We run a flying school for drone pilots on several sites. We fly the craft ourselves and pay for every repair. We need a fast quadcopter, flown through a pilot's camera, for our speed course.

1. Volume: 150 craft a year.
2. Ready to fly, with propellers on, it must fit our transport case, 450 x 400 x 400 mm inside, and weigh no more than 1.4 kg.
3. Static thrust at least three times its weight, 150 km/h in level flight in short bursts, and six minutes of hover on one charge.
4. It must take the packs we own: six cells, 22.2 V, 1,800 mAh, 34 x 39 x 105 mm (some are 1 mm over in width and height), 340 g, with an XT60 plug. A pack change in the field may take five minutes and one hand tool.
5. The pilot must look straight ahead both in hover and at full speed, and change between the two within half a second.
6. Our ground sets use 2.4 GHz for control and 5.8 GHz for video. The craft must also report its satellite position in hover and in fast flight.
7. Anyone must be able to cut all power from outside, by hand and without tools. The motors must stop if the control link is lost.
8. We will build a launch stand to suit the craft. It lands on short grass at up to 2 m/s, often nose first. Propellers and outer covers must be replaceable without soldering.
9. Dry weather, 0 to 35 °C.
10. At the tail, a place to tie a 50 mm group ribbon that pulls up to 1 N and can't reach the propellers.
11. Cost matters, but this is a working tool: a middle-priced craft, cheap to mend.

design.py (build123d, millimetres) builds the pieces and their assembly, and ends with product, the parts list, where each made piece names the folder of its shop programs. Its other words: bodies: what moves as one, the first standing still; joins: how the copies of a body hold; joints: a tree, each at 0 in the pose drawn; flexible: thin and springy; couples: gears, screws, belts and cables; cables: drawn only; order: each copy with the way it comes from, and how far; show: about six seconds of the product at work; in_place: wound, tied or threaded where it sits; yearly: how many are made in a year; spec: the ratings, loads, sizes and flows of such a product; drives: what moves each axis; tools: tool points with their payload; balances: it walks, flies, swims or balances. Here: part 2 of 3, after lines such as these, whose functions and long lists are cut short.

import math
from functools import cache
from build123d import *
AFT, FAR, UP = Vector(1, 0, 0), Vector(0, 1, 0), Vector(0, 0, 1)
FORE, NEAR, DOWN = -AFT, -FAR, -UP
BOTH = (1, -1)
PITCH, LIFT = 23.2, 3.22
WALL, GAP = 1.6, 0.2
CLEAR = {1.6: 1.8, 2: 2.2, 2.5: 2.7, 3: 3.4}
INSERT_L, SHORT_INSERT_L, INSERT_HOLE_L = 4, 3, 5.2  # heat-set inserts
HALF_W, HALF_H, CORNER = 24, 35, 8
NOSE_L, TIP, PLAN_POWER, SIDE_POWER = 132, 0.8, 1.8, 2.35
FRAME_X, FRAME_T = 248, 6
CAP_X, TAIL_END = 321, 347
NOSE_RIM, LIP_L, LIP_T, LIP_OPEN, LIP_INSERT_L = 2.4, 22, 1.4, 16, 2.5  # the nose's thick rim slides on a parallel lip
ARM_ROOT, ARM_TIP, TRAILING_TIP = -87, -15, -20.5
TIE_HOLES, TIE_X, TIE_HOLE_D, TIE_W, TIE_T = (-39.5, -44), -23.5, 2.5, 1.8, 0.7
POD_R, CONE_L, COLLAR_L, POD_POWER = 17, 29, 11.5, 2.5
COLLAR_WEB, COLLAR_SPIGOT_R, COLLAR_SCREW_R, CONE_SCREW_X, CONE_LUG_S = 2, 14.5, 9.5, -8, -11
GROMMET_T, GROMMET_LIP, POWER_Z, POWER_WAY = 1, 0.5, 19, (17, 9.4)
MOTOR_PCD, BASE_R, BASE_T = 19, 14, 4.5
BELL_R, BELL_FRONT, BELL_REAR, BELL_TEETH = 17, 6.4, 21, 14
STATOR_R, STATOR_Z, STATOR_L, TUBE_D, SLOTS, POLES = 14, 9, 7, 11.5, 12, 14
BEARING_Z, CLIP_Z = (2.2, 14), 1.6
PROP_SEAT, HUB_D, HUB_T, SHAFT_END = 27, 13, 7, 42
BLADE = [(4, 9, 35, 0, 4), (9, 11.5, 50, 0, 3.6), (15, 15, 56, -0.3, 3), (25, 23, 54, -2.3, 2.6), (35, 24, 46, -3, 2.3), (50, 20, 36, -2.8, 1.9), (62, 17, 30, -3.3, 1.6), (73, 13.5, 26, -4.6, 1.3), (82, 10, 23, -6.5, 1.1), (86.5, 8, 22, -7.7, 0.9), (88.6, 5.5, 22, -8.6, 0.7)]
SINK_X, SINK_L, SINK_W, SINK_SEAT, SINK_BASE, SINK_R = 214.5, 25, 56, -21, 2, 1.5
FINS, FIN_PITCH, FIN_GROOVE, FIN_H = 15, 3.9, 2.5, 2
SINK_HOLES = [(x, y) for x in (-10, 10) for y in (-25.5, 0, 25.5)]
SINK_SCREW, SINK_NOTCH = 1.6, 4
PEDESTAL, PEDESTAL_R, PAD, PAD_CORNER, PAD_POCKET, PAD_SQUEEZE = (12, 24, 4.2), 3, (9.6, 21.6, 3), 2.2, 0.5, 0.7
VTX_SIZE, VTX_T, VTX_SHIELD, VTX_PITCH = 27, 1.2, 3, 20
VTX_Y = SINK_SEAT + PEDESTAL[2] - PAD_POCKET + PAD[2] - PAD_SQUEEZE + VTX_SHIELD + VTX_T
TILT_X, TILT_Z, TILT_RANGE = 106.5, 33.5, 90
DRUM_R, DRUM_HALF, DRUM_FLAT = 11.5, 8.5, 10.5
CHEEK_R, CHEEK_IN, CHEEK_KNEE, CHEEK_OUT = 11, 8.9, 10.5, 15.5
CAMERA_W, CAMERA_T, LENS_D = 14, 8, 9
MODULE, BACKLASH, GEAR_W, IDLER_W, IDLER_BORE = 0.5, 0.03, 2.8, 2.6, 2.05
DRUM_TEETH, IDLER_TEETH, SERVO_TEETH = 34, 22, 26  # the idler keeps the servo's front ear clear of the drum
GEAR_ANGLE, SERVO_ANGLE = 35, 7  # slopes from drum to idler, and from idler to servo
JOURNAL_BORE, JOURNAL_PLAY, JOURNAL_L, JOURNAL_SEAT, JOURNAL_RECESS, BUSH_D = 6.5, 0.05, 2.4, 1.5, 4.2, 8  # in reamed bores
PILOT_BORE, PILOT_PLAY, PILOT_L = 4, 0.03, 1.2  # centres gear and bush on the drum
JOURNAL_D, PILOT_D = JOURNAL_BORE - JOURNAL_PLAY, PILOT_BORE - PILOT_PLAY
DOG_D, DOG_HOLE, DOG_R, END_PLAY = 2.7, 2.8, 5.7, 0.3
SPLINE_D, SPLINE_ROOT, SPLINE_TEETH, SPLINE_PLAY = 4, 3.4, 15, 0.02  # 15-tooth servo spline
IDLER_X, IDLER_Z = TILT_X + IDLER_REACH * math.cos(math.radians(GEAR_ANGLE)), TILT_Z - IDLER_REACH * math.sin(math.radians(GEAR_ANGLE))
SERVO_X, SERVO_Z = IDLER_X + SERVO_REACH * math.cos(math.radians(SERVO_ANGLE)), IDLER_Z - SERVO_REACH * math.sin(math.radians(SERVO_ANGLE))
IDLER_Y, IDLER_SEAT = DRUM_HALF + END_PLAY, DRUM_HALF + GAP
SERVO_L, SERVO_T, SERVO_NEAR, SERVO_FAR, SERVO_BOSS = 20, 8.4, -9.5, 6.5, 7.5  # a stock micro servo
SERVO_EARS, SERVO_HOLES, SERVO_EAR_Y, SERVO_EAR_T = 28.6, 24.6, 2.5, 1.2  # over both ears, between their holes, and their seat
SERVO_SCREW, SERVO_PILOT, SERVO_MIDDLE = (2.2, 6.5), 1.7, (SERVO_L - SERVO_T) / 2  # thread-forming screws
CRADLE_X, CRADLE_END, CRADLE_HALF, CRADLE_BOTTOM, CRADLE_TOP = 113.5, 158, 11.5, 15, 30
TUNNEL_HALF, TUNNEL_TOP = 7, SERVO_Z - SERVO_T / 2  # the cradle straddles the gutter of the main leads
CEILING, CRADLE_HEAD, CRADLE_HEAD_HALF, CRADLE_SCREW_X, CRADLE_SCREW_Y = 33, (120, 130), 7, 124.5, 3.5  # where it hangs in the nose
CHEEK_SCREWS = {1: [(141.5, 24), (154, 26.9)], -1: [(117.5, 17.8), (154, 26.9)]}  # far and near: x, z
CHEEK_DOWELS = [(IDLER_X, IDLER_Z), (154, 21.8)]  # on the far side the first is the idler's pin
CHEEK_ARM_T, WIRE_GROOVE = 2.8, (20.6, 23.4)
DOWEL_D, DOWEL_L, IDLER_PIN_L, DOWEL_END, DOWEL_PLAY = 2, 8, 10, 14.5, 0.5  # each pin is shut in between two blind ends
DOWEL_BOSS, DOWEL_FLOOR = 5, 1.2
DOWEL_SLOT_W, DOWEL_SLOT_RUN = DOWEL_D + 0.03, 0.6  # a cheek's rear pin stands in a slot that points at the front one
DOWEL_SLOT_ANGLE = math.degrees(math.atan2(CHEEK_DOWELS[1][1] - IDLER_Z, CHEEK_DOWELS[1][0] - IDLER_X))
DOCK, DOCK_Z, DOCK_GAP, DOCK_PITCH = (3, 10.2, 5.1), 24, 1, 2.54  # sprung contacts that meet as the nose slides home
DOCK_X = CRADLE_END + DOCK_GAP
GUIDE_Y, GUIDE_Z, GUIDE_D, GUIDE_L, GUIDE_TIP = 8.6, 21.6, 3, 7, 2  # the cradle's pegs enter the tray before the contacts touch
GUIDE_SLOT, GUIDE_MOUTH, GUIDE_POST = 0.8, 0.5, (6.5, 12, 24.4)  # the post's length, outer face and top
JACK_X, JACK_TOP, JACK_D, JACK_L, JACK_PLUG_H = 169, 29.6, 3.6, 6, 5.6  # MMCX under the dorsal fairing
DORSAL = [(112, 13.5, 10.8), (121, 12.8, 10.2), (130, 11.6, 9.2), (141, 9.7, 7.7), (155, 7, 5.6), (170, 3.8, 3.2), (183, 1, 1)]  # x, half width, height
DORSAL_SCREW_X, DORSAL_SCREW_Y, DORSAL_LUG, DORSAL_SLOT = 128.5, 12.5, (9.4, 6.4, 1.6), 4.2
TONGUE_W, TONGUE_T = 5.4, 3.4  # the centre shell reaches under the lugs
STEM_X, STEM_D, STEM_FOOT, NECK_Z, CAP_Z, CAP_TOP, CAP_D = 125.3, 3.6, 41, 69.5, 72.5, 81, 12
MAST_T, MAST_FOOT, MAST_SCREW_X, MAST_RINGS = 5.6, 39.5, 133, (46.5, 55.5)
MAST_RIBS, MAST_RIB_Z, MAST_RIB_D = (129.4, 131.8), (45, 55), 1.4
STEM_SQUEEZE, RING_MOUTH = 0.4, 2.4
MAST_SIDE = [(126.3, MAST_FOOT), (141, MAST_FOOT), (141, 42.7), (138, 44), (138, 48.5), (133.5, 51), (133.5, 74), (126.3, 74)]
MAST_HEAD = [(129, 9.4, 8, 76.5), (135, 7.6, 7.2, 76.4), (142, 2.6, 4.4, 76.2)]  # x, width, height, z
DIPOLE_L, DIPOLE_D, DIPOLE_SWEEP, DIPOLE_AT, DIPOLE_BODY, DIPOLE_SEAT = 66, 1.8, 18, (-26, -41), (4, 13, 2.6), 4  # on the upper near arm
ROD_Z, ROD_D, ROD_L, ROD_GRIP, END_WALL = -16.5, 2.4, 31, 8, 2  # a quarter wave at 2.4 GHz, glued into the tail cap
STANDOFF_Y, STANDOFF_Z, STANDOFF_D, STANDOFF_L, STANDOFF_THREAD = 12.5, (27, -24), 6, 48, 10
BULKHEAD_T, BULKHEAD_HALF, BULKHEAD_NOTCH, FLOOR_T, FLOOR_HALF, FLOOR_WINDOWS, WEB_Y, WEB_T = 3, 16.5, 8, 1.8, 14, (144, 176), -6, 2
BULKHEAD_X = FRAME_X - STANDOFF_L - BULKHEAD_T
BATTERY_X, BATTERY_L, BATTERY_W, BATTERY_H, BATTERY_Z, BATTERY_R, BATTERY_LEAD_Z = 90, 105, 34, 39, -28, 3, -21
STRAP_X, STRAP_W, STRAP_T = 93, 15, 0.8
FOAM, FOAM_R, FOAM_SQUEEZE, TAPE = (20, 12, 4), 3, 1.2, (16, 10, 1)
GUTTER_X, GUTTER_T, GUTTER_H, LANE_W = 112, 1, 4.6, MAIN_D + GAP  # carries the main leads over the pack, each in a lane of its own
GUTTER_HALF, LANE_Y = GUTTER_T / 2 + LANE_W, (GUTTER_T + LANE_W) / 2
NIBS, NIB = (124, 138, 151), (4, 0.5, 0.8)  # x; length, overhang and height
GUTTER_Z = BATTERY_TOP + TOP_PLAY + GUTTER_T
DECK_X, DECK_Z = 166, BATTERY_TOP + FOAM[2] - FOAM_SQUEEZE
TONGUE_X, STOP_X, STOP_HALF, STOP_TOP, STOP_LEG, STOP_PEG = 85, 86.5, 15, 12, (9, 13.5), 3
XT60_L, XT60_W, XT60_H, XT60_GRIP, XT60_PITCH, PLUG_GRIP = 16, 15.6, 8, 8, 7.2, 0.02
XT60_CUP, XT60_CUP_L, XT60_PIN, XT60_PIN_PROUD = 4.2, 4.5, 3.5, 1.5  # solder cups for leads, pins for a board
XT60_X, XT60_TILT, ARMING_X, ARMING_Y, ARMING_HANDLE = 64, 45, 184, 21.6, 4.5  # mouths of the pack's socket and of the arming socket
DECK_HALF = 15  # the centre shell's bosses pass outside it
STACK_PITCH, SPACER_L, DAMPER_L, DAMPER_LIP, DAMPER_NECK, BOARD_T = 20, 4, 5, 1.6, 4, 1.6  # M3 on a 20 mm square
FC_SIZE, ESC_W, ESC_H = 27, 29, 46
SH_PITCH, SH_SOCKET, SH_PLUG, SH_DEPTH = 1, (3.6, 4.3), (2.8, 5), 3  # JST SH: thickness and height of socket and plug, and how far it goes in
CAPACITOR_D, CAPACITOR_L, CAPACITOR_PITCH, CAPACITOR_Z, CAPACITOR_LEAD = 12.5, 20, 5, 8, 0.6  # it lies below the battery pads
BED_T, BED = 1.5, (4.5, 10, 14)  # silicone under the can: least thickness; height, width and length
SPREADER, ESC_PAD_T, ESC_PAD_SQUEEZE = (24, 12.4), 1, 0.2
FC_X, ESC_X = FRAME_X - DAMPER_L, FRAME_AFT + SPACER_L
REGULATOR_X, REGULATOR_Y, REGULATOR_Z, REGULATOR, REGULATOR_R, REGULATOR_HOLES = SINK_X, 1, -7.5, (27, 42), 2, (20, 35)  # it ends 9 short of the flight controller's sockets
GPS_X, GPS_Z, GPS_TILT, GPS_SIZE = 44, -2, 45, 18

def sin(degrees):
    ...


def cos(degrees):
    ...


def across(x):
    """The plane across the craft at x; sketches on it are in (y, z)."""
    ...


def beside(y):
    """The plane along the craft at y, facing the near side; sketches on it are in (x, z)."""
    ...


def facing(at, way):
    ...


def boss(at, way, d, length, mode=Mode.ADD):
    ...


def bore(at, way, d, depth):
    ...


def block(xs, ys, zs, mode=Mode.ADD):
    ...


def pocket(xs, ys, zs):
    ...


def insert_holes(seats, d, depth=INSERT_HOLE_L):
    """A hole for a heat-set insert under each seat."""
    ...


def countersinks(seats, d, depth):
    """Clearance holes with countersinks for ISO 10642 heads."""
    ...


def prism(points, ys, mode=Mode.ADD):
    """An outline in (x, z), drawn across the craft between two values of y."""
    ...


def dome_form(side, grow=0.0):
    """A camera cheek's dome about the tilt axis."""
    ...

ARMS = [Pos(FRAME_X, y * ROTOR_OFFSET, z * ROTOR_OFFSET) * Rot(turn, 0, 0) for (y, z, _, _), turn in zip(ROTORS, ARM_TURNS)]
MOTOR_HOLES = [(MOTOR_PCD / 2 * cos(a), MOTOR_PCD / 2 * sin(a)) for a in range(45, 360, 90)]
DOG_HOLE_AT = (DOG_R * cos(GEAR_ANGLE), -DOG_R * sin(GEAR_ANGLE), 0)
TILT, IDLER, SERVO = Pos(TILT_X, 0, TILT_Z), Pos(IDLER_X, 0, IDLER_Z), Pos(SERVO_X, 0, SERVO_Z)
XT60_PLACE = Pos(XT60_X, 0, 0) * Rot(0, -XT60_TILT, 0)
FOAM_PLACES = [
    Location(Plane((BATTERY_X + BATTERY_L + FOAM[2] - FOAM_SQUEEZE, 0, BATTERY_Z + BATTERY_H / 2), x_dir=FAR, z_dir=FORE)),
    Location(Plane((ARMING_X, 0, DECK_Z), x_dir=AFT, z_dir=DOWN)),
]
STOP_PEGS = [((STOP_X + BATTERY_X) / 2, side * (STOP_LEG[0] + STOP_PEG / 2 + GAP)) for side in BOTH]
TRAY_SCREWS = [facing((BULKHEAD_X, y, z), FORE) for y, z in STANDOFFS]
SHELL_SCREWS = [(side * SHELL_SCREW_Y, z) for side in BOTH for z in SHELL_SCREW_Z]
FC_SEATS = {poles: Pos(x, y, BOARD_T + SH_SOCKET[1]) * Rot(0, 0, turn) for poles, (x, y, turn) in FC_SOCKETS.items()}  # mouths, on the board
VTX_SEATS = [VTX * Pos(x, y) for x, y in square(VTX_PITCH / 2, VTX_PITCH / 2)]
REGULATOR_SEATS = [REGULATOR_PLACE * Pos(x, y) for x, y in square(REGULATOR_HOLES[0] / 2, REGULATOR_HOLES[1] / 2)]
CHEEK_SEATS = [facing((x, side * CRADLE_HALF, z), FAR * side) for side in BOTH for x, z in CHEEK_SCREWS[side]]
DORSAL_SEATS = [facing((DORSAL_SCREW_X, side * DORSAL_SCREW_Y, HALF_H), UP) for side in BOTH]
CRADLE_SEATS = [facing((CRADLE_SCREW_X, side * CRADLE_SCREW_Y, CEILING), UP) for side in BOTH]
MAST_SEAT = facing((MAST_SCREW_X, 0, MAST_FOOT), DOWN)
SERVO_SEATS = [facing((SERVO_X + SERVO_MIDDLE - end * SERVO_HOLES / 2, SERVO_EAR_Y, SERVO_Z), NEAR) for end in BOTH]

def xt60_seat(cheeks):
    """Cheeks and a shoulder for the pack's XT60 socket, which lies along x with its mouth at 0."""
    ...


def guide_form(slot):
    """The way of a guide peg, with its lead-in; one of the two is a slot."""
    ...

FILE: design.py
@cache
def make_battery_tray():
    """Slim enough for the centre shell to slide over it when all is wired."""
    under, rear, top = BATTERY_Z - FLOOR_T, BULKHEAD_X + BULKHEAD_T, STANDOFF_Z[0] + 4.5
    runner, roof, deck = 2 * GAP + NOSE_RIM + LIP_T - HALF_H, GUTTER_Z - GUTTER_T, POWER_Z - XT60_H / 2
    wall, post, keel = GUTTER_HALF + GUTTER_T, BULKHEAD_NOTCH + WALL, WALL + GAP - HALF_H
    with BuildPart() as tray:
        with BuildSketch(Plane.XY.offset(under)):  # floor, with a tongue for strap and end stop
            with Locations((TONGUE_X, 0)):
                Rectangle(rear - TONGUE_X, 2 * FLOOR_HALF, align=(Align.MIN, Align.CENTER))
            fillet(vertices().group_by(Axis.X)[0], 2)
            with Locations(*[(x, 0) for x in FLOOR_WINDOWS]):
                RectangleRounded(24, 16, 4, mode=Mode.SUBTRACT)
            with Locations(*STOP_PEGS):
                Rectangle(STOP_PEG + GAP, STOP_PEG + GAP, mode=Mode.SUBTRACT)
        extrude(amount=FLOOR_T)
        for side in BOTH:  # runners, which lie on the shell's lip and, behind it, on its floor
            prism([(GUTTER_X, under), (GUTTER_X + 5, runner), (NOSE_L + 5, runner), (NOSE_L + 11, keel), (rear, keel), (rear, under)], (side * 11, side * 13))
        with BuildSketch(across(BULKHEAD_X)):
            with Locations((0, under)):
                RectangleRounded(2 * BULKHEAD_HALF, top - under, 3, align=(Align.CENTER, Align.MIN))
            with Locations(*SHELL_SCREWS):  # the shell's bosses pass here
                Circle(4.5, mode=Mode.SUBTRACT)
            with Locations((0, deck)):  # the leads are laid in from above
                RectangleRounded(2 * BULKHEAD_NOTCH, top, 2, align=(Align.CENTER, Align.MIN), mode=Mode.SUBTRACT)
        extrude(amount=BULKHEAD_T)
        countersinks(TRAY_SCREWS, 3, BULKHEAD_T + 1)
        with BuildSketch(Plane(FOAM_PLACES[0])):
            RectangleRounded(FOAM[0] + 2 * GAP, FOAM[1] + 2 * GAP, FOAM_R)
        extrude(amount=FOAM[2], mode=Mode.SUBTRACT)
        # gutter and deck over the pack
        prism([(GUTTER_X, GUTTER_Z), (GUTTER_X, GUTTER_Z - 0.6), (GUTTER_X + 3, roof), (DECK_X + 4, roof), (DECK_X + 4, deck), (DECK_X, deck), (DOCK_X, GUTTER_Z)], (-wall, wall))
        block((DECK_X + 4, BULKHEAD_X), (-post, DECK_HALF), (DECK_Z, deck))
        rim, (nib_l, nib_w, nib_h) = GUTTER_Z + GUTTER_H, NIB
        for y in (GUTTER_T / 2 - wall, 0, wall - GUTTER_T / 2):  # two walls and the rib between the lanes
            prism([(GUTTER_X + 2, GUTTER_Z), (DOCK_X, GUTTER_Z), (DOCK_X, rim), (NIBS[0], rim)], (y - GUTTER_T / 2, y + GUTTER_T / 2))
            for x in NIBS:  # nibs that keep the leads down
                block((x, x + nib_l), (max(y - GUTTER_T / 2 - nib_w, -wall), min(y + GUTTER_T / 2 + nib_w, wall)), (rim - nib_h, rim))
        # posts that hold the sprung contacts and take the cradle's pegs
        (post_l, post_y, post_z), ledge, under_dock = GUIDE_POST, DOCK[1] / 2 - 0.8, DOCK_Z - DOCK[2] / 2
        for side in BOTH:
            block((DOCK_X, DECK_X + 4), (side * GUTTER_HALF, side * post), (roof, deck))
            block((DOCK_X, DOCK_X + post_l), (side * GUTTER_HALF, side * post_y), (roof, post_z))
            block((DOCK_X, DOCK_X + DOCK[0] + 2), (side * ledge, side * BULKHEAD_NOTCH), (under_dock - 1, DOCK_Z + DOCK[2] / 2))
        pocket((DOCK_X, DOCK_X + DOCK[0]), (-DOCK[1] / 2 - 0.1, DOCK[1] / 2 + 0.1), (under_dock, top))
        block((DOCK_X, BULKHEAD_X), (-post, -BULKHEAD_NOTCH), (DECK_Z, DOCK_Z - 1))
        # seat of the arming socket; each solder cup has a chamber of its own, walled off from the black lead
        half, back, chamber = XT60_W / 2 + 0.1, ARMING_Y - XT60_L, POWER_Z + XT60_H / 2
        for end in BOTH:
            block((ARMING_X + end * half, ARMING_X + end * (half + WALL)), (back, ARMING_Y), (deck, POWER_Z + 2))
        block((ARMING_X - half - WALL, ARMING_X + half + WALL), (GUTTER_T / 2 - 1.2, GUTTER_T / 2), (deck, chamber))
        block((ARMING_X - WALL / 2, ARMING_X + WALL / 2), (0, back), (deck, chamber))
        block((ARMING_X - half - WALL, ARMING_X + half + WALL), (0, back), (deck, deck + WALL))
        block((ARMING_X + half, BULKHEAD_X), (BULKHEAD_NOTCH, DECK_HALF), (DECK_Z, POWER_Z + 2))  # takes the plug's push to the bulkhead
        # post of the video antenna's jack
        block((DOCK_X + DOCK[0], ARMING_X - half), (back, BULKHEAD_NOTCH), (DECK_Z, DOCK_Z + DOCK[2] / 2))
        for side, slot in zip(BOTH, (0, GUIDE_SLOT)):
            add(guide_form(slot).moved(Pos(DOCK_X, side * GUIDE_Y, GUIDE_Z)), mode=Mode.SUBTRACT)
        block((JACK_X - 3, JACK_X + 3), (0, BULKHEAD_NOTCH), (JACK_TOP - JACK_L - 1, JACK_TOP))
        boss((JACK_X, 0, JACK_TOP), DOWN, JACK_D + 2.6, JACK_L + 1)
        bore((JACK_X, 0, JACK_TOP), DOWN, JACK_D + GAP, JACK_L)
        pocket((JACK_X, JACK_X + 4), (-1, 1), (JACK_TOP - JACK_L, JACK_TOP))
        with BuildSketch(beside(WEB_Y + WEB_T)):  # web for video transmitter and regulator board
            with Locations((rear, REGULATOR_Z)):
                Rectangle(REGULATOR_X + REGULATOR[0] / 2 - rear, REGULATOR[1], align=(Align.MIN, Align.CENTER))
            with Locations((SINK_X + 1, 0)):
                Circle(6, mode=Mode.SUBTRACT)
        extrude(amount=WEB_T)
        for seats, height in ((VTX_SEATS, WEB_Y - VTX_Y), (REGULATOR_SEATS, REGULATOR_Y - WEB_Y - WEB_T)):
            with Locations(*seats):
                Cylinder(3, height, align=(Align.CENTER, Align.CENTER, Align.MAX))
        insert_holes(VTX_SEATS + REGULATOR_SEATS, 2, 5.5)
    return tray.part


@cache
def make_end_stop():
    """Drops over the pack's leads into the tray's tongue, and swings aside on its own leads when the pack is changed."""
    inside, outside = STOP_LEG
    saddle = [(XT60_PLACE * Pos(x, 0, -XT60_H / 2 - 0.5)).position for x in (2, XT60_L + WALL)]
    with BuildPart() as stop:
        with BuildSketch(across(STOP_X)):
            Polygon((-outside, BATTERY_Z), (outside, BATTERY_Z), (STOP_HALF, BATTERY_LEAD_Z), (STOP_HALF, STOP_TOP), (-STOP_HALF, STOP_TOP), (-STOP_HALF, BATTERY_LEAD_Z), align=None)
            with Locations((0, BATTERY_Z)):
                RectangleRounded(2 * inside, 46, 2, mode=Mode.SUBTRACT)
        extrude(amount=BATTERY_X - STOP_X)
        with BuildSketch(Plane.XY.offset(BATTERY_Z)):
            with Locations(*STOP_PEGS):
                Rectangle(STOP_PEG, STOP_PEG)
        extrude(amount=-FLOOR_T)
        chamfer(stop.edges().group_by(Axis.Z)[0], 0.6)
        prism([(saddle[0].X, saddle[0].Z), (STOP_X, saddle[0].Z), (STOP_X, saddle[1].Z), (saddle[1].X, saddle[1].Z)], (-XT60_W / 2, XT60_W / 2))
        add(xt60_seat(XT60_L + WALL).moved(XT60_PLACE))
    return stop.part


@cache
def make_battery_pad():
    # Soft open-cell polyurethane, 15 kPa at 30%: each pad presses with about 4 N
    with BuildPart() as pad:
        with BuildSketch():
            RectangleRounded(FOAM[0], FOAM[1], FOAM_R)
        extrude(amount=FOAM[2])
    return pad.part


@cache
def make_heat_sink():
    with BuildPart() as sink:
        with BuildSketch():
            RectangleRounded(SINK_L, SINK_W, SINK_R)
        extrude(amount=SINK_BASE + FIN_H)
        with BuildSketch(Plane.XY.offset(SINK_BASE)):
            with GridLocations(0, FIN_PITCH, 1, FINS - 1):
                Rectangle(SINK_L + 2, FIN_GROOVE)
            with Locations(*[(x + math.copysign(3, x), y) for x, y in SINK_HOLES]):
                SlotCenterToCenter(6, SINK_NOTCH)
        extrude(amount=FIN_H, mode=Mode.SUBTRACT)
        with BuildSketch():
            RectangleRounded(PEDESTAL[0], PEDESTAL[1], PEDESTAL_R)
        extrude(amount=-PEDESTAL[2])
        with BuildSketch(Plane.XY.offset(-PEDESTAL[2])):  # keeps the thermal pad
            RectangleRounded(PAD[0] + 2 * GAP, PAD[1] + 2 * GAP, PAD_CORNER)
        extrude(amount=PAD_POCKET, mode=Mode.SUBTRACT)
        with Locations(*SINK_HOLES):
            Hole(CLEAR[SINK_SCREW] / 2)
    return sink.part


@cache
def make_thermal_pad():
    with BuildPart() as pad:
        with BuildSketch():
            RectangleRounded(PAD[0], PAD[1], PAD_CORNER)
        extrude(amount=PAD[2])
    return pad.part


def spreader_outline(z):
    with BuildSketch(Plane.XY.offset(z)) as outline:
        Rectangle(*SPREADER)
        Rectangle(*SPREADER, rotation=90)
    return outline.sketch


@cache
def make_controller_pad():
    with BuildPart() as pad:
        extrude(spreader_outline(0), amount=ESC_PAD_T)
    return pad.part


@cache
def make_regulator_board():
    with BuildPart() as board:
        with BuildSketch():
            RectangleRounded(*REGULATOR, REGULATOR_R)
            with GridLocations(*REGULATOR_HOLES, 2, 2):
                Circle(CLEAR[2] / 2, mode=Mode.SUBTRACT)
        extrude(amount=BOARD_T)
    return board.part


# ---------------------------------------------------------------- camera


def dorsal_form(rows):
    with BuildPart() as form:
        for x, w, h in rows:
            with BuildSketch(across(x)):
                with BuildLine():
                    for side in BOTH:
                        Bezier((side * w, HALF_H), (side * w, HALF_H + 0.7 * h), (0.7 * side * w, HALF_H + h), (0, HALF_H + h))
                    Line((w, HALF_H), (-w, HALF_H))
                make_face()
        loft()
    return form.part


@cache
def make_dorsal_fairing():
    """Stays on the centre shell with the mast; the nose's roof slides in under its front."""
    length, width, height = DORSAL_LUG
    with BuildPart() as fairing:
        add(dorsal_form(DORSAL))
        with BuildSketch(Plane.XY.offset(HALF_H)):
            with Locations(*[(DORSAL_SCREW_X, side * DORSAL_SCREW_Y) for side in BOTH]):
                RectangleRounded(length, width, 2)
        extrude(amount=height)
        bore((TILT_X, -CHEEK_IN, TILT_Z), FAR, 2 * (DRUM_R + 0.4), 2 * CHEEK_IN)
        for side in BOTH:
            add(dome_form(side, 0.3).moved(TILT), mode=Mode.SUBTRACT)
            bore((DORSAL_SCREW_X, side * DORSAL_SCREW_Y, HALF_H + height), UP, 5, 10)
        countersinks([seat * Pos(0, 0, height) for seat in DORSAL_SEATS], 2, height + 1)
        pocket((MAST_SIDE[0][0] - GAP, MAST_SIDE[1][0] + GAP), (-MAST_T / 2 - GAP, MAST_T / 2 + GAP), (MAST_FOOT, CAP_Z))
        with BuildSketch(Plane.XY.offset(HALF_H)):  # the antenna is laid in from the front, with its plug on
            SlotCenterPoint((TILT_X, 0), (STEM_X, 0), DORSAL_SLOT)
        extrude(amount=15, mode=Mode.SUBTRACT)
        with BuildSketch(Plane.XY.offset(HALF_H)):  # way of its lead, round the mast's screw
            Polygon((STEM_X, -2), (JACK_X - 6, -2), (JACK_X - 6, 2), (MAST_SCREW_X + 6, 5), (STEM_X + 2, 5), (STEM_X, 2), align=None)
        extrude(amount=MAST_FOOT - 2 - HALF_H, mode=Mode.SUBTRACT)
        pocket((JACK_X - 7, JACK_X + 2), (-2, 2), (HALF_H, JACK_TOP + JACK_PLUG_H + 0.4))
        bore((MAST_SCREW_X, 0, HALF_H), UP, CLEAR[2], 6)
        bore((MAST_SCREW_X, 0, HALF_H), UP, 4.4, MAST_FOOT - 2 - HALF_H)
        prism([(DORSAL[0][0], HALF_H), (DORSAL_SCREW_X - 3, HALF_H), (DORSAL[0][0], HALF_H + 0.9)], (-HALF_W, HALF_W), Mode.SUBTRACT)  # lead-in for the nose
    return fairing.part


@cache
def make_mast():
    with BuildPart() as mast:
        with BuildSketch(beside(0)):
            Polygon(*MAST_SIDE, align=None)
            fillet([v for v in vertices() if MAST_SCREW_X < v.X < MAST_SIDE[1][0] and v.Y < NECK_Z], 1.5)
        extrude(amount=MAST_T / 2, both=True)
        for x, width, height, z in MAST_HEAD:  # fairing behind the antenna's cap
            with BuildSketch(across(x)):
                with Locations((0, z)):
                    RectangleRounded(width, height, 1.1)
        loft()
        for z in MAST_RINGS:
            boss((STEM_X, 0, z), UP, STEM_D + 2, 2)
        for x in MAST_RIBS:
            for side in BOTH:
                boss((x, side * (MAST_T / 2 - GAP), MAST_RIB_Z[0]), UP, MAST_RIB_D, MAST_RIB_Z[1] - MAST_RIB_Z[0])
        bore((STEM_X, 0, MAST_FOOT), UP, STEM_D - STEM_SQUEEZE, CAP_Z)
        pocket((STEM_X - STEM_D, STEM_X), (-RING_MOUTH / 2, RING_MOUTH / 2), (MAST_FOOT, NECK_Z))
        pocket((STEM_X - 5, STEM_X + 2.8), (-MAST_T, MAST_T), (NECK_Z, CAP_TOP))
        bore((STEM_X, 0, CAP_Z - GAP), UP, CAP_D + 2 * GAP, CAP_TOP - CAP_Z + 1)
        insert_holes([MAST_SEAT], 2)
    return mast.part


@cache
def make_camera_drum():
    half = CAMERA_W / 2
    with BuildPart() as drum:
        with BuildSketch(beside(0)):
            Circle(DRUM_R)
            with PolarLocations(DRUM_FLAT, 1, 90):
                Rectangle(3, 20, align=(Align.MIN, Align.CENTER), mode=Mode.SUBTRACT)
            with PolarLocations(DRUM_FLAT + 0.6, 1, 130):
                Rectangle(3, 20, align=(Align.MIN, Align.CENTER), mode=Mode.SUBTRACT)
        extrude(amount=DRUM_HALF, both=True)
        pocket((-half - GAP, half + GAP), (-half - GAP / 2, half + GAP / 2), (-DRUM_R, CAMERA_T / 2))
        pocket((-DRUM_R, 0), (-5.5, -2.5), (-DRUM_R, -1.2))  # way of the camera's lead
        bore((0, 0, 0), UP, LENS_D + 0.6, DRUM_R)
        bore((0, -DRUM_HALF, 0), FAR, PILOT_BORE, 2 * DRUM_HALF)
        for side in BOTH:  # one dog takes the gear, the other runs between stops
            boss((DOG_R, side * DRUM_HALF, 0), FAR * side, DOG_D, GEAR_W - 0.3)
    return drum.part


def tip_d(teeth):
    return MODULE * (teeth + 2)


def pin_length(side, x):
    return IDLER_PIN_L if side > 0 and x == IDLER_X else DOWEL_L


def cheek(side):
    """A dome with the drum's bearing, on a plate that is dowelled to the cradle; the far one also bears the idler and the servo's gear."""
    floor, plate = DRUM_HALF + GEAR_W + END_PLAY, (side * CRADLE_HALF, side * (CRADLE_HALF + CHEEK_ARM_T))
    step, high = DORSAL_SCREW_X - TONGUE_W / 2 - 0.6, CEILING - 0.4
    outline = [(TILT_X, high), (TILT_X, TILT_Z - 7), (CRADLE_X - 1, CRADLE_BOTTOM), (CRADLE_END - 1.5, CRADLE_BOTTOM), (CRADLE_END, CRADLE_BOTTOM + 1.5),
               (CRADLE_END, CRADLE_TOP - 1.5), (CRADLE_END - 1.5, CRADLE_TOP), (step, CRADLE_TOP), (step - 2, high)]
    with BuildPart() as part:
        add(dome_form(side).moved(TILT))
        prism(outline, plate)
        # a blind hole places the cheek and a blind slot keeps it from turning, so the pins' distance may stray
        with BuildSketch(beside(plate[0])):
            with Locations(CHEEK_DOWELS[0]):
                Circle(DOWEL_BOSS / 2)
            with Locations(CHEEK_DOWELS[1]):
                SlotCenterToCenter(DOWEL_SLOT_RUN, DOWEL_BOSS, rotation=DOWEL_SLOT_ANGLE)
        extrude(amount=DOWEL_END + DOWEL_PLAY + DOWEL_FLOOR - CRADLE_HALF, dir=FAR * side)
        bore(IDLER.position, FAR * side, DOWEL_D, DOWEL_END + DOWEL_PLAY)
        with BuildSketch(beside(0)):
            with Locations(CHEEK_DOWELS[1]):
                SlotCenterToCenter(DOWEL_SLOT_RUN, DOWEL_SLOT_W, rotation=DOWEL_SLOT_ANGLE)
        extrude(amount=DOWEL_END + DOWEL_PLAY, dir=FAR * side, mode=Mode.SUBTRACT)
        bore(TILT.position, FAR * side, JOURNAL_BORE, floor + JOURNAL_L + 0.1)
        if side > 0:  # room for the gears
            for at, teeth in ((TILT, DRUM_TEETH), (IDLER, IDLER_TEETH), (SERVO, SERVO_TEETH)):
                bore(at.position, FAR, tip_d(teeth) + 1, floor)
            bore(SERVO.position, FAR, JOURNAL_BORE, CHEEK_OUT)
        else:  # room for the bush, and stops 3 degrees beyond the travel
            bore(TILT.position, NEAR, BUSH_D + 0.8, floor)
            with BuildSketch(beside(0)):
                with BuildLine():
                    travel = CenterArc((TILT_X, TILT_Z), DOG_R, -0.5, TILT_RANGE + 1)
                SlotArc(travel, DOG_D + 0.5)
            extrude(amount=floor, mode=Mode.SUBTRACT)
        countersinks([facing((x, plate[1], z), FAR * side) for x, z in CHEEK_SCREWS[side]], 2, CHEEK_ARM_T + 1)
    return part.part


@cache
def make_far_cheek():
    return cheek(1)


@cache
def make_near_cheek():
    return cheek(-1)


@cache
def make_servo_cradle():
    middle, levels = SERVO_X + SERVO_MIDDLE, (SERVO_Z - SERVO_T / 2 - GAP, SERVO_Z + SERVO_T / 2 + GAP)
    case, ears = ((middle - length / 2 - GAP, middle + length / 2 + GAP) for length in (SERVO_L, SERVO_EARS))
    thickness, width, height = DOCK
    with BuildPart() as cradle:
        block((CRADLE_X, CRADLE_END), (-CRADLE_HALF, CRADLE_HALF), (CRADLE_BOTTOM, CRADLE_TOP))
        chamfer(cradle.edges().filter_by(Axis.Y).group_by(Axis.X)[-1], 1.5)
        block(CRADLE_HEAD, (-CRADLE_HEAD_HALF, CRADLE_HEAD_HALF), (CRADLE_TOP, CEILING))
        bore((TILT_X, -CRADLE_HALF, TILT_Z), FAR, 2 * DRUM_R + 1, 2 * CRADLE_HALF)
        with BuildSketch(Plane.XY.offset(CRADLE_BOTTOM)):  # tunnel over the gutter, flared where it meets it
            flank = [(CRADLE_X, TUNNEL_HALF), (CRADLE_END - 4, TUNNEL_HALF), (CRADLE_END, TUNNEL_HALF + 1.5)]
            Polygon(*[(x, -y) for x, y in flank], *flank[::-1], align=None)
        extrude(amount=TUNNEL_TOP - CRADLE_BOTTOM, mode=Mode.SUBTRACT)
        # the servo goes in from the near side, until its ears seat
        pocket(case, (-CRADLE_HALF, TUNNEL_HALF), levels)
        pocket(ears, (-CRADLE_HALF, SERVO_EAR_Y), levels)
        bore(SERVO.position, FAR, SERVO_BOSS + 2 * GAP, CRADLE_HALF)
        for seat in SERVO_SEATS:
            bore(seat.position, FAR, SERVO_PILOT, SERVO_SCREW[1])
        for at, teeth, floor in ((IDLER, IDLER_TEETH, IDLER_SEAT), (SERVO, SERVO_TEETH, DRUM_HALF - END_PLAY)):
            bore(at.position + FAR * floor, FAR, tip_d(teeth) + 1, CRADLE_HALF)
        pocket((IDLER_X, SERVO_X), (IDLER_SEAT, CRADLE_HALF), (SERVO_Z, CRADLE_TOP))
        # the leads lie in a groove and pass the servo's foot; the near cheek shuts them in
        pocket((CRADLE_X, ears[0]), (-CRADLE_HALF, SERVO_NEAR), WIRE_GROOVE)
        pocket((ears[1], CRADLE_END), (0.8 - width / 2, width / 2 - 0.8), (CRADLE_BOTTOM, levels[1]))
        pocket((CRADLE_END - thickness, CRADLE_END), (-width / 2 - 0.1, width / 2 + 0.1), (CRADLE_BOTTOM, DOCK_Z + height / 2))
        insert_holes(CHEEK_SEATS + CRADLE_SEATS, 2)
        for side in BOTH:
            for x, z in CHEEK_DOWELS:  # each pin stands on its hole's floor
                bore((x, side * DOWEL_END, z), NEAR * side, DOWEL_D, pin_length(side, x))
            boss((CRADLE_END, side * GUIDE_Y, GUIDE_Z), AFT, GUIDE_D, GUIDE_L - GUIDE_TIP)
            with Locations(facing((CRADLE_END + GUIDE_L - GUIDE_TIP, side * GUIDE_Y, GUIDE_Z), AFT)):
                Cone(GUIDE_D / 2, (GUIDE_D - GUIDE_TIP) / 2, GUIDE_TIP, align=(Align.CENTER, Align.CENTER, Align.MIN))
    return cradle.part


def gear_outline(teeth):
    """Involute teeth, 20 degrees, one of them on +x."""
    pitch = MODULE * teeth / 2
    base, root, tip = pitch * cos(20), pitch - 1.25 * MODULE, pitch + MODULE

    def flank(r, tooth, side):
        roll = math.acos(min(base / r, 1))
        half = (math.pi * MODULE / 2 - BACKLASH) / (2 * pitch) + math.tan(math.radians(20)) - math.radians(20) - math.tan(roll) + roll
        angle = 2 * math.pi * tooth / teeth + side * half
        return r * math.cos(angle), r * math.sin(angle)

    with BuildSketch() as outline:
        with BuildLine():
            for k in range(teeth):
                for side in BOTH:
                    ThreePointArc(*[flank(r, k, side) for r in (root, pitch, tip)])
                Line(flank(tip, k, -1), flank(tip, k, 1))
                Line(flank(root, k, 1), flank(root, k + 1, -1))
        make_face()
    return outline.sketch


def spline_points(play=0.0):
    step = 360 / SPLINE_TEETH
    corners = [(d / 2 + play, (k + turn) * step) for k in range(SPLINE_TEETH) for d, turn in ((SPLINE_D, -0.1), (SPLINE_D, 0.1), (SPLINE_ROOT, 0.4), (SPLINE_ROOT, 0.6))]
    return [(r * cos(a), r * sin(a)) for r, a in corners]


def journal():
    """The stub that runs in a cheek."""
    boss((0, 0, GEAR_W), UP, JOURNAL_D, JOURNAL_L)
    chamfer(faces().sort_by(Axis.Z)[-1].edges(), 0.3)


def pilot():
    """The spigot that enters the drum, with the hole and the recess for its screw."""
    boss((0, 0, 0), DOWN, PILOT_D, PILOT_L)
    chamfer(faces().sort_by(Axis.Z)[0].edges(), 0.3)
    bore((0, 0, -PILOT_L), UP, CLEAR[2], PILOT_L + GEAR_W)
    bore((0, 0, JOURNAL_SEAT), UP, JOURNAL_RECESS, GEAR_W + JOURNAL_L)


@cache
def make_drum_gear():
    with BuildPart() as gear:
        extrude(gear_outline(DRUM_TEETH), amount=GEAR_W)
        journal()
        pilot()
        bore(DOG_HOLE_AT, UP, DOG_HOLE, GEAR_W)
    return gear.part


@cache
def make_drum_bush():
    with BuildPart() as bush:
        boss((0, 0, 0), UP, BUSH_D, GEAR_W)
        journal()
        pilot()
    return bush.part


@cache
def make_idler_gear():
    with BuildPart() as gear:
        extrude(gear_outline(IDLER_TEETH), amount=IDLER_W)
        Hole(IDLER_BORE / 2)
    return gear.part


@cache
def make_servo_gear():
    with BuildPart() as gear:
        extrude(gear_outline(SERVO_TEETH), amount=GEAR_W)
        journal()
        with BuildSketch():
            Polygon(*spline_points(SPLINE_PLAY), align=None)
        extrude(amount=GEAR_W + JOURNAL_L, mode=Mode.SUBTRACT)
    return gear.part


# ---------------------------------------------------------------- bought units


def turned(profile):
    """Revolves (r, z) points about z."""
    with BuildSketch(Plane.XZ) as section:
        Polygon(*profile, align=None)
    revolve(section.sketch, Axis.Z)

@cache
def make_motor_base():
    low, high = BEARING_Z
    with BuildPart() as base:
        turned([(4.5, 0), (BASE_R, 0), (BASE_R, BASE_T), (6.5, BASE_T), (6.5, STATOR_Z), (TUBE_D / 2, STATOR_Z), (TUBE_D / 2, high + 4), (4.5, high + 4), (4.5, high), (3.8, high), (3.8, low + 4), (4.5, low + 4)])
        with BuildSketch(Plane.XY.offset(0.7)):  # guard at the leads' exit
            Circle(POD_R - 0.5)
            Circle(BASE_R - 0.5, mode=Mode.SUBTRACT)
            Rectangle(POD_R, 17, align=(Align.MAX, Align.CENTER), mode=Mode.INTERSECT)
        extrude(amount=BELL_FRONT - 1.1)
        block((-POD_R + 0.5, -BASE_R + 1), (-4.5, 4.5), (0, BASE_T))
        for side in BOTH:
            bore((-POD_R, side * 6, 2.6), AFT, 2.6, 4)
        with Locations(*MOTOR_HOLES):
            Hole(1.5)
        with PolarLocations(10, 3, -90, 270):
            Hole(2.3)
    return base.part


def stator_teeth():
    with BuildSketch(Plane.XY.offset(STATOR_Z)) as teeth:
        Circle(STATOR_R)
        Circle(STATOR_R - 1.2, mode=Mode.SUBTRACT)
        with PolarLocations(STATOR_R, SLOTS, 180 / SLOTS):
            Rectangle(4, 1.4, mode=Mode.SUBTRACT)
        with PolarLocations(10, SLOTS):
            Rectangle(6.4, 2.2)
        Circle(7.3)
        Circle(TUBE_D / 2, mode=Mode.SUBTRACT)
    return teeth.sketch


@cache
def make_motor_stator():
    with BuildPart() as stator:
        extrude(stator_teeth(), amount=STATOR_L)
    return stator.part


@cache
def make_motor_winding():
    low, high = STATOR_Z - 2.2, STATOR_Z + STATOR_L + 2
    with BuildPart() as winding:
        turned([(7.4, low), (12.7, low), (12.7, high - 0.8), (11.9, high), (8.2, high), (7.4, high - 0.8)])
        with BuildSketch(Plane.XY.offset(low + 0.8)):
            with PolarLocations(10, SLOTS, 180 / SLOTS):
                Rectangle(7, 0.5)
        extrude(amount=high, mode=Mode.SUBTRACT)
        extrude(stator_teeth(), amount=STATOR_L, mode=Mode.SUBTRACT)
    return winding.part


@cache
def make_motor_bell():
    shoulder, inside = BEARING_Z[1] + 4, BELL_R - 1
    with BuildPart() as bell:
        turned([(0, 0.6), (2, 0.6), (2, CLIP_Z - 0.05), (1.6, CLIP_Z - 0.05), (1.6, BEARING_Z[0]), (2, BEARING_Z[0]), (2, shoulder), (2.7, shoulder), (2.7, shoulder + 1), (5, shoulder + 1), (5, 22.5), (inside, 19), (inside, BELL_FRONT),
                (BELL_R, BELL_FRONT), (BELL_R, BELL_REAR), (15, BELL_REAR), (6, 25), (6, PROP_SEAT), (2.5, PROP_SEAT), (2.5, SHAFT_END - 0.6), (1.9, SHAFT_END), (0, SHAFT_END)])
        with BuildSketch(Plane.XY.offset(shoulder)):  # windows between six spokes
            with PolarLocations(10.8, 6):
                Trapezoid(10, 6.4, 62, rotation=90)
            fillet(vertices(), 1)
        extrude(amount=PROP_SEAT - shoulder, mode=Mode.SUBTRACT)
        with BuildSketch(Plane.XY.offset(BELL_REAR - 0.3)):
            with PolarLocations(BELL_R - 0.4, BELL_TEETH):
                Rectangle(2.2, 1.4)
        extrude(amount=2.2)
    return bell.part


@cache
def make_motor_magnets():
    with BuildPart() as magnets:
        with BuildSketch(Plane.XY.offset(STATOR_Z - 0.5)):
            Circle(BELL_R - 1)
            Circle(STATOR_R + 0.3, mode=Mode.SUBTRACT)
            with PolarLocations(STATOR_R + 0.6, POLES):
                Rectangle(2, 1.2, mode=Mode.SUBTRACT)
        extrude(amount=STATOR_L + 1)
    return magnets.part


def ring(inside, outside, height):
    with BuildPart() as part:
        boss((0, 0, 0), UP, outside, height)
        bore((0, 0, 0), UP, inside, height)
    return part.part


def propeller(hand):
    """Two twisted blades; hand is the sense of turning about z, which points aft."""
    with BuildPart() as blade:
        for r, chord, angle, lead, thick in BLADE:
            forward = Vector(-hand * cos(angle), 0, -sin(angle))
            with BuildSketch(Plane((0, r, HUB_T / 2), x_dir=forward, z_dir=(0, hand, 0))):
                nose, tail = lead + chord / 2, lead - chord / 2
                with BuildLine():
                    Bezier((nose, 0), (nose, -thick), (lead, -thick), (tail, -0.15))
                    Bezier((nose, 0), (nose, 0.45 * thick), (lead, 0.2 * thick), (tail, 0.15))
                    Line((tail, -0.15), (tail, 0.15))
                make_face()
        loft()
    with BuildPart() as prop:
        boss((0, 0, 0), UP, HUB_D, HUB_T)
        with PolarLocations(0, 2):
            add(blade.part)
        bore((0, 0, -1), UP, 5.05, HUB_T + 2)
        for z, way in ((0, DOWN), (HUB_T, UP)):
            bore((0, 0, z), way, HUB_D - 0.5, 3)
    return prop.part


@cache
def make_servo_case():
    with BuildPart() as case:
        with BuildSketch(beside(SERVO_FAR)):
            with Locations((SERVO_MIDDLE, 0)):
                Rectangle(SERVO_L, SERVO_T)
        extrude(amount=SERVO_FAR - SERVO_NEAR)
        with BuildSketch(beside(SERVO_EAR_Y)):  # an ear at each end
            with Locations((SERVO_MIDDLE, 0)):
                Rectangle(SERVO_EARS, SERVO_T)
                with GridLocations(SERVO_HOLES, 0, 2, 1):
                    Circle(SERVO_SCREW[0] / 2 + 0.1, mode=Mode.SUBTRACT)
        extrude(amount=SERVO_EAR_T)
        boss((0, SERVO_FAR, 0), FAR, SERVO_BOSS, 1.2)
        bore((0, SERVO_FAR - 2, 0), FAR, 5.05, 4)
    return case.part


@cache
def make_servo_output():
    with BuildPart() as output:
        boss((0, 0, 0), DOWN, 5, DRUM_HALF - SERVO_FAR + 2)
        with BuildSketch():
            Polygon(*spline_points(), align=None)
        extrude(amount=GEAR_W - 0.1)
        bore((0, 0, GEAR_W), DOWN, 2, 5)
    return output.part


@cache
def make_camera():
    half = CAMERA_W / 2
    with BuildPart() as camera:
        Box(CAMERA_W, CAMERA_W, CAMERA_T)
        fillet(camera.edges().filter_by(Axis.Z), 1)
        boss((0, 0, CAMERA_T / 2), UP, LENS_D, DRUM_FLAT - 0.5 - CAMERA_T / 2)
        with Locations((0, 0, DRUM_FLAT - 1)):
            Cone(2.2, 3.6, 1, mode=Mode.SUBTRACT)
        for side in BOTH:
            bore((0, side * half, 0), NEAR * side, 2, 3.5)
    return camera.part


def stack_board(w, h, pitch, hole, thickness=BOARD_T):
    with BuildSketch() as outline:
        RectangleRounded(w, h, 2.5)
        with GridLocations(pitch, pitch, 2, 2):
            Circle(hole / 2, mode=Mode.SUBTRACT)
    extrude(outline.sketch, amount=thickness)


def sh_outline(poles, plane=Plane.XY, grow=0.0):
    """The keyed section of a JST SH plug."""
    with BuildSketch(plane) as outline:
        Rectangle((poles + 1) * SH_PITCH + grow, SH_PLUG[0] - 0.4 + grow)
        chamfer(vertices().group_by(Axis.Y)[-1], 0.5)
    return outline.sketch


@cache
def make_sh_plug(poles):
    thickness, length = SH_PLUG
    with BuildPart() as plug:
        Box((poles + 2) * SH_PITCH, thickness, length - SH_DEPTH, align=(Align.CENTER, Align.CENTER, Align.MIN))
        extrude(sh_outline(poles, grow=PLUG_GRIP), amount=-SH_DEPTH)
    return plug.part


@cache
def make_flight_controller():
    edge, (thickness, height) = FC_SIZE / 2, SH_SOCKET
    with BuildPart() as board:
        stack_board(FC_SIZE, FC_SIZE, STACK_PITCH, DAMPER_NECK)
        block((-4, 4), (-4, 4), (BOARD_T, BOARD_T + 1.2))  # processor
        block((-1.5, 1.5), (5, 8), (BOARD_T, BOARD_T + 0.9))  # inertial sensor
        block((-edge, 7 - edge), (-4.5, 4.5), (BOARD_T, BOARD_T + 3.2))  # USB-C
        for poles, mouth in FC_SEATS.items():  # an upright keyed socket for each lead
            with BuildSketch(Plane(mouth)):
                Rectangle((poles + 2) * SH_PITCH, thickness)
            extrude(amount=-height)
            extrude(sh_outline(poles, Plane(mouth)), amount=-SH_DEPTH, mode=Mode.SUBTRACT)
        block((edge - 4, edge), (-6, 0), (-3, 0))  # receiver, 4 poles
    return board.part


@cache
def make_stack_damper():
    """A grommet in a hole of the flight controller; its long end stands on the frame."""
    neck, end = DAMPER_L + BOARD_T, DAMPER_L + BOARD_T + DAMPER_LIP
    with BuildPart() as damper:
        turned([(1.5, 0), (3, 0), (3, DAMPER_L), (DAMPER_NECK / 2, DAMPER_L), (DAMPER_NECK / 2, neck), (3, neck), (3, end), (1.5, end)])
    return damper.part


@cache
def make_speed_controller():
    with BuildPart() as board:
        stack_board(ESC_W, ESC_H, STACK_PITCH, 3.1)
        with BuildSketch():  # transistors, toward the frame
            with GridLocations(4.4, 4.2, 6, 3):
                Rectangle(3.4, 3.4)
            with Locations((0, 10), (0, -10)):
                with GridLocations(4.2, 0, 3, 1):
                    Rectangle(3.4, 3.4)
        extrude(amount=-1)
        extrude(spreader_outline(-1), amount=1 + ESC_PAD_T - ESC_PAD_SQUEEZE - SPACER_L)
        for span in ((-7, 3), (3.6, 7.6)):  # keyed sockets for flight controller and regulator board
            block(span, (-19, -15), (BOARD_T, BOARD_T + 3))
        for side in BOTH:  # holes in the battery pads, for the XT60
            bore((side * XT60_PITCH / 2, POWER_Z, 0), UP, XT60_PIN + 0.1, BOARD_T)
    return board.part


@cache
def make_video_transmitter():
    with BuildPart() as board:
        stack_board(VTX_SIZE, VTX_SIZE, VTX_PITCH, CLEAR[2], VTX_T)
        block((-7, 7), (-12.5, 12.5), (VTX_T, VTX_T + VTX_SHIELD))
        block((8.5, 13), (-5, 5), (VTX_T, VTX_T + 2.5))  # keyed socket
        block((-3, 3), (9, 13.5), (-3, 0))  # MMCX socket
    return board.part


@cache
def make_positioning_module():
    edge = GPS_SIZE / 2
    with BuildPart() as module:
        block((-edge, edge), (-edge, edge), (0, BOARD_T))
        block((-7.5, 7.5), (-7.5, 7.5), (BOARD_T, 5.5))  # patch antenna
    return module.part


@cache
def make_receiver():
    with BuildPart() as board:
        block((-9, 9), (-5.5, 5.5), (0, BOARD_T))
        block((-3.5, 4.5), (-4.5, 4.5), (BOARD_T, 3.2))  # shield
        block((-8.5, -4.5), (-3, 3), (BOARD_T, 4.6))  # keyed socket
        for side in BOTH:  # U.FL sockets
            boss((7, side * 3, BOARD_T), UP, 2, 1.2)
    return board.part


@cache
def make_capacitor():
    """Along z from its bung. Its sleeved leads are bent toward -x, and their feet lie on the battery pads, short of the XT60's pins."""
    r, foot = CAPACITOR_D / 2, CAPACITOR_Z - POWER_Z + XT60_PIN / 2 + 1.25
    with BuildPart() as can:
        turned([(0, 0), (r, 0), (r, 2), (r - 0.55, 2.7), (r, 3.4), (r, CAPACITOR_L - 0.7), (r - 0.75, CAPACITOR_L), (0, CAPACITOR_L)])
        for side in BOTH:
            root, pad = Vector(0, side * CAPACITOR_PITCH / 2, 0), Vector(CAPACITOR_LEAD / 2 - r - BED_T, side * XT60_PITCH / 2, foot)
            knee, heel = root + DOWN * 2, pad + UP * 3
            with BuildLine() as course:
                FilletPolyline(root, knee, heel, pad, radius=1)
            with BuildSketch(Plane(root, z_dir=DOWN)):
                Circle(CAPACITOR_LEAD / 2)
            sweep(path=course.wire())
            slope = (heel - knee).normalized()
            boss(knee + slope, slope, 2 * CAPACITOR_LEAD, (heel - knee).length - 2)
    return can.part


@cache
def make_silicone_bed():
    """In the capacitor's axes: it holds the can off the board, and takes its weight from the leads."""
    (height, width, length), board = BED, -CAPACITOR_D / 2 - BED_T
    with BuildPart() as bed:
        block((board, board + height), (-width / 2, width / 2), (CAPACITOR_L - 2 - length, CAPACITOR_L - 2))
        bore((0, 0, 0), UP, CAPACITOR_D, CAPACITOR_L)
    return bed.part


def battery_outline(grow=0.0, under=0.0):
    with BuildSketch(across(0)) as outline:
        with Locations((0, (BATTERY_H - under) / 2)):
            RectangleRounded(BATTERY_W + 2 * grow, BATTERY_H + under + 2 * grow, BATTERY_R + grow)
    return outline.sketch


@cache
def make_battery():
    with BuildPart() as pack:
        extrude(battery_outline(), amount=BATTERY_L)
        chamfer(pack.faces().sort_by(Axis.X)[-1].edges(), 1.5)
        pocket((0, 6), (-8.5, 8.5), (16, 20))  # balance socket
    return pack.part


@cache
def make_strap():
    with BuildPart() as strap:
        extrude(battery_outline(STRAP_T, FLOOR_T), amount=STRAP_W)
        extrude(battery_outline(0, FLOOR_T), amount=STRAP_W, mode=Mode.SUBTRACT)
    return strap.part


def xt60_outline(inset=0.0):
    """The keyed section of an XT60: plus is the pole on the square side (+y), minus the one on the bevelled side."""
    with BuildSketch(across(0)) as outline:
        Rectangle(XT60_W - 2 * inset, XT60_H - 2 * inset)
        chamfer(vertices().group_by(Axis.X)[0], 2.4 - inset)
    return outline.sketch


@cache
def make_xt60_socket(pins=False):
    with BuildPart() as socket:
        extrude(xt60_outline(), amount=XT60_L)
        extrude(xt60_outline(1), amount=XT60_L / 2, mode=Mode.SUBTRACT)
        for side in BOTH if pins else ():
            boss((XT60_L, side * XT60_PITCH / 2, 0), AFT, XT60_PIN, BOARD_T + XT60_PIN_PROUD)
    return socket.part


@cache
def make_arming_socket():
    """Each half-open solder cup faces the red lead that is soldered into it from the side."""
    with BuildPart() as socket:
        add(make_xt60_socket())
        for side in BOTH:
            pole = side * XT60_PITCH / 2
            boss((XT60_L, pole, 0), AFT, XT60_CUP, XT60_CUP_L)
            bore((XT60_L + 0.5, pole, 0), AFT, XT60_CUP - 1, XT60_CUP_L)
            pocket((XT60_L + 0.5, XT60_L + XT60_CUP_L), (pole, pole + side * XT60_CUP), (-XT60_CUP, XT60_CUP))
    return socket.part


@cache
def make_xt60_plug():
    with BuildPart() as plug:
        extrude(xt60_outline(), amount=-XT60_GRIP)
        extrude(xt60_outline(1 - PLUG_GRIP / 2), amount=XT60_L / 2 - 0.5)
    return plug.part


@cache
def make_arming_plug():
    """An XT60 whose poles are bridged inside its handle; it stands out of the far side"""
    with BuildPart() as plug:
        add(make_xt60_plug())
        with BuildSketch(across(-XT60_GRIP)):
            RectangleRounded(XT60_W - 1, XT60_H - 2, 2)
        extrude(amount=-ARMING_HANDLE)
        with BuildSketch(across(-XT60_GRIP - ARMING_HANDLE)):
            RectangleRounded(XT60_W + 1, XT60_H + 1, 3)
        extrude(amount=-2)
    return plug.part


def dock_contacts(d):
    with BuildSketch(across(0)) as contacts:
        with GridLocations(DOCK_PITCH, DOCK_PITCH, 4, 2):
            Circle(d / 2)
    return contacts.sketch


@cache
def make_nose_socket():
    thickness, width, height = DOCK
    with BuildPart() as socket:
        block((-thickness, -0.2), (-width / 2, width / 2), (-height / 2, height / 2))
        extrude(dock_contacts(2), amount=-0.2)  # the pads
    return socket.part


@cache
def make_nose_plug():
    with BuildPart() as plug:
        Box(*DOCK, align=(Align.MIN, Align.CENTER, Align.CENTER))
        extrude(dock_contacts(1), amount=-DOCK_GAP)  # the pins, pushed in by half their stroke
    return plug.part


@cache
def make_antenna_jack():
    with BuildPart() as jack:
        boss((0, 0, 0), DOWN, JACK_D, JACK_L)
        bore((0, 0, 0), DOWN, 2.4, 3)  # MMCX
    return jack.part


@cache
def make_antenna_plug():
    with BuildPart() as plug:
        boss((0, 0, 0), UP, JACK_D, JACK_PLUG_H)
        boss((0, 0, JACK_PLUG_H - 1.3), FORE, 2.2, 5)
        boss((0, 0, 0), DOWN, 2.4 + PLUG_GRIP, 2.8)  # MMCX
    return plug.part


@cache
def make_dipole():
    """In the arm's axes: a T with two eyes for its tie."""
    x, s = DIPOLE_AT
    with BuildPart() as dipole:
        with BuildSketch(Plane.XY.offset(DIPOLE_SEAT)):
            with Locations(Location(DIPOLE_AT, -DIPOLE_SWEEP)):
                RectangleRounded(*DIPOLE_BODY[:2], 1)
            with Locations((TIE_X, sum(TIE_HOLES) / 2)):
                RectangleRounded(5, 8.5, 1.5)
            with Locations(*[(TIE_X, hole) for hole in TIE_HOLES]):
                Circle(TIE_HOLE_D / 2, mode=Mode.SUBTRACT)
        extrude(amount=DIPOLE_BODY[2])
        along = Vector(sin(DIPOLE_SWEEP), cos(DIPOLE_SWEEP), 0)
        for side, length in zip(BOTH, (DIPOLE_L / 2 - 7, DIPOLE_L / 2 + 7)):
            boss((x - 0.5, s, DIPOLE_SEAT + DIPOLE_BODY[2] / 2), along * side, DIPOLE_D, length)
    return dipole.part


@cache
def make_dipole_tie():
    span, low, high = TIE_HOLES[0] - TIE_HOLES[1], -DIPOLE_SEAT, DIPOLE_SEAT + DIPOLE_BODY[2]
    with BuildPart() as tie:
        with BuildSketch(across(TIE_X)):
            with Locations((sum(TIE_HOLES) / 2, (low + high) / 2)):
                RectangleRounded(span - TIE_W + 2 * TIE_T, high - low + 2 * TIE_T, TIE_T)
                Rectangle(span - TIE_W, high - low, mode=Mode.SUBTRACT)
        extrude(amount=TIE_W / 2, both=True)
    return tie.part


@cache
def make_antenna_cap():
    r, low = CAP_D / 2, CAP_Z - NECK_Z
    with BuildPart() as cap:
        turned([(0, 0), (2.4, 0), (2.6, low), (r, low), (r, CAP_TOP - NECK_Z), (0, CAP_TOP - NECK_Z)])
        fillet([e for e in cap.edges().filter_by(GeomType.CIRCLE) if e.radius > r - 0.1], 1.2)
    return cap.part


@cache
def make_antenna_stem():
    with BuildPart() as stem:
        boss((0, 0, 0), DOWN, STEM_D, NECK_Z - STEM_FOOT)
    return stem.part


@cache
def make_rod():
    with BuildPart() as rod:
        boss((0, 0, 0), DOWN, ROD_D, ROD_L)
    return rod.part


def grommet(width, height):
    """A rubber lining with a lip at each end, round a way of that size through the frame."""
    with BuildPart() as part:
        for z, length, grow, mode in ((0, FRAME_T, GROMMET_T, Mode.ADD), (-GROMMET_T, GROMMET_T, GROMMET_T + GROMMET_LIP, Mode.ADD), (FRAME_T, GROMMET_T, GROMMET_T + GROMMET_LIP, Mode.ADD), (-GROMMET_T, FRAME_T + 2 * GROMMET_T, 0, Mode.SUBTRACT)):
            with BuildSketch(Plane.XY.offset(z)):
                SlotOverall(width + 2 * grow, height + 2 * grow)
            extrude(amount=length, mode=mode)
    return part.part


@cache
def make_tape():
    with BuildPart() as tape:
        Box(*TAPE, align=(Align.CENTER, Align.CENTER, Align.MIN))
    return tape.part


# ---------------------------------------------------------------- standard parts


def screw(head, d, length, key, top, sunk=0.0):
    with BuildPart() as part:
        turned([(0, -length), (0.38 * d, -length), (d / 2, 0.12 * d - length), (d / 2, -sunk), *head, (0, top)])
        with BuildSketch(Plane.XY.offset(top)):
            RegularPolygon(key / 2, 6, major_radius=False)
        extrude(amount=-0.35 * d, mode=Mode.SUBTRACT)
    return part.part


def cap_screw(d, length):
    head, key = {1.6: (1.5, 1.5), 2: (1.9, 1.5), 2.5: (2.25, 2), 3: (2.75, 2.5)}[d]
    return screw([(head, 0), (head, 0.9 * d), (head - 0.08 * d, d)], d, length, key, d)


def button_screw(d, length):
    head, top, key = 0.94 * d, 0.56 * d, 0.6 * d
    return screw([(head, 0), (head, 0.15 * top), (0.9 * head, 0.45 * top), (0.45 * head, top)], d, length, key, top)


def sunk_screw(d, length):
    return screw([(1.12 * d, 0)], d, length, {2: 1.3, 3: 2}[d], 0, 0.62 * d)


def tapping_screw(d, length):
    head, top = 0.95 * d, 0.83 * d
    with BuildPart() as part:
        turned([(0, -length), (0.1 * d, -length), (d / 2, 0.8 * d - length), (d / 2, 0), (head, 0), (head, 0.58 * top), (0.67 * head, top), (0, top)])
        with BuildSketch(Plane.XY.offset(top)):
            Rectangle(d, 0.2 * d)
            Rectangle(0.2 * d, d)
        extrude(amount=-top / 2, mode=Mode.SUBTRACT)
    return part.part


def lock_nut(d):
    flats, body, height = {3: (5.5, 2.4, 4), 5: (8, 4.7, 6.2)}[d]
    with BuildPart() as nut:
        with BuildSketch():
            RegularPolygon(flats / 2, 6, major_radius=False)
        extrude(amount=body)
        with Locations((0, 0, body)):
            Cone(0.47 * flats, 0.4 * flats, height - body, align=(Align.CENTER, Align.CENTER, Align.MIN))
        Hole(d / 2)
    return nut.part


def insert(d, length=INSERT_L):
    with BuildPart() as part:
        boss((0, 0, 0), DOWN, d + 1, length)
        Hole(d / 2)
    return part.part


def dowel(d, length):
    with BuildPart() as pin:
        boss((0, 0, 0), UP, d, length)
        chamfer(pin.edges().filter_by(GeomType.CIRCLE), 0.1 * d)
    return pin.part


def e_clip():
    with BuildPart() as clip:
        with BuildSketch():
            Circle(3.5)
            Circle(1.6, mode=Mode.SUBTRACT)
            Rectangle(4, 2.7, align=(Align.MIN, Align.CENTER), mode=Mode.SUBTRACT)
        extrude(amount=0.6)
    return clip.part


# ---------------------------------------------------------------- assembly

POSE = Pos(0, 0, LIFT) * Rot(0, -PITCH, 0)


def above(seats, height):
    return [seat * Pos(0, 0, height) for seat in seats]


def on_each(places, seats):
    return [place * seat for place in places for seat in seats]


def copies(places, piece):
    return [POSE * place * piece for place in places]


# Places of the screws: the middle of the face that bears, facing out
MOTOR_SCREWS = on_each(ARMS, [facing((0, s, t), FORE) for s, t in MOTOR_HOLES])
COLLAR_SCREWS = on_each(ARMS, [facing((-COLLAR_WEB, 0, side * COLLAR_SCREW_R), FORE) for side in BOTH])
CONE_SCREWS = on_each(ARMS, [facing((CONE_SCREW_X, ARM_TIP, 0), NEAR)])
PIVOTS = [TILT * facing((0, side * (DRUM_HALF + JOURNAL_SEAT), 0), FAR * side) for side in BOTH]
WHEEL = Location(Plane((0, DRUM_HALF, 0), x_dir=AFT, z_dir=FAR))
DRUM_GEAR = TILT * WHEEL * Rot(0, 0, GEAR_ANGLE)
IDLER_GEAR = IDLER * WHEEL * Pos(0, 0, IDLER_Y - DRUM_HALF) * Rot(0, 0, GEAR_ANGLE + 180 / IDLER_TEETH)
SERVO_GEAR = SERVO * WHEEL * Rot(0, 0, 180 + SERVO_ANGLE - (GEAR_ANGLE - SERVO_ANGLE) * IDLER_TEETH / SERVO_TEETH)
FC_PLACE = Location(Plane((FC_X, 0, 0), x_dir=NEAR, z_dir=FORE))
ROD_PLACE = Pos(0, 0, ROD_Z) * Location(across(TAIL_END - END_WALL))
ESC_PLACE = Location(across(ESC_X))
CAPACITOR_PLACE = Location(Plane((ESC_X + BOARD_T + BED_T + CAPACITOR_D / 2, 0, CAPACITOR_Z), x_dir=AFT, z_dir=DOWN))
FC_PLUGS = {poles: FC_PLACE * mouth for poles, mouth in FC_SEATS.items()}
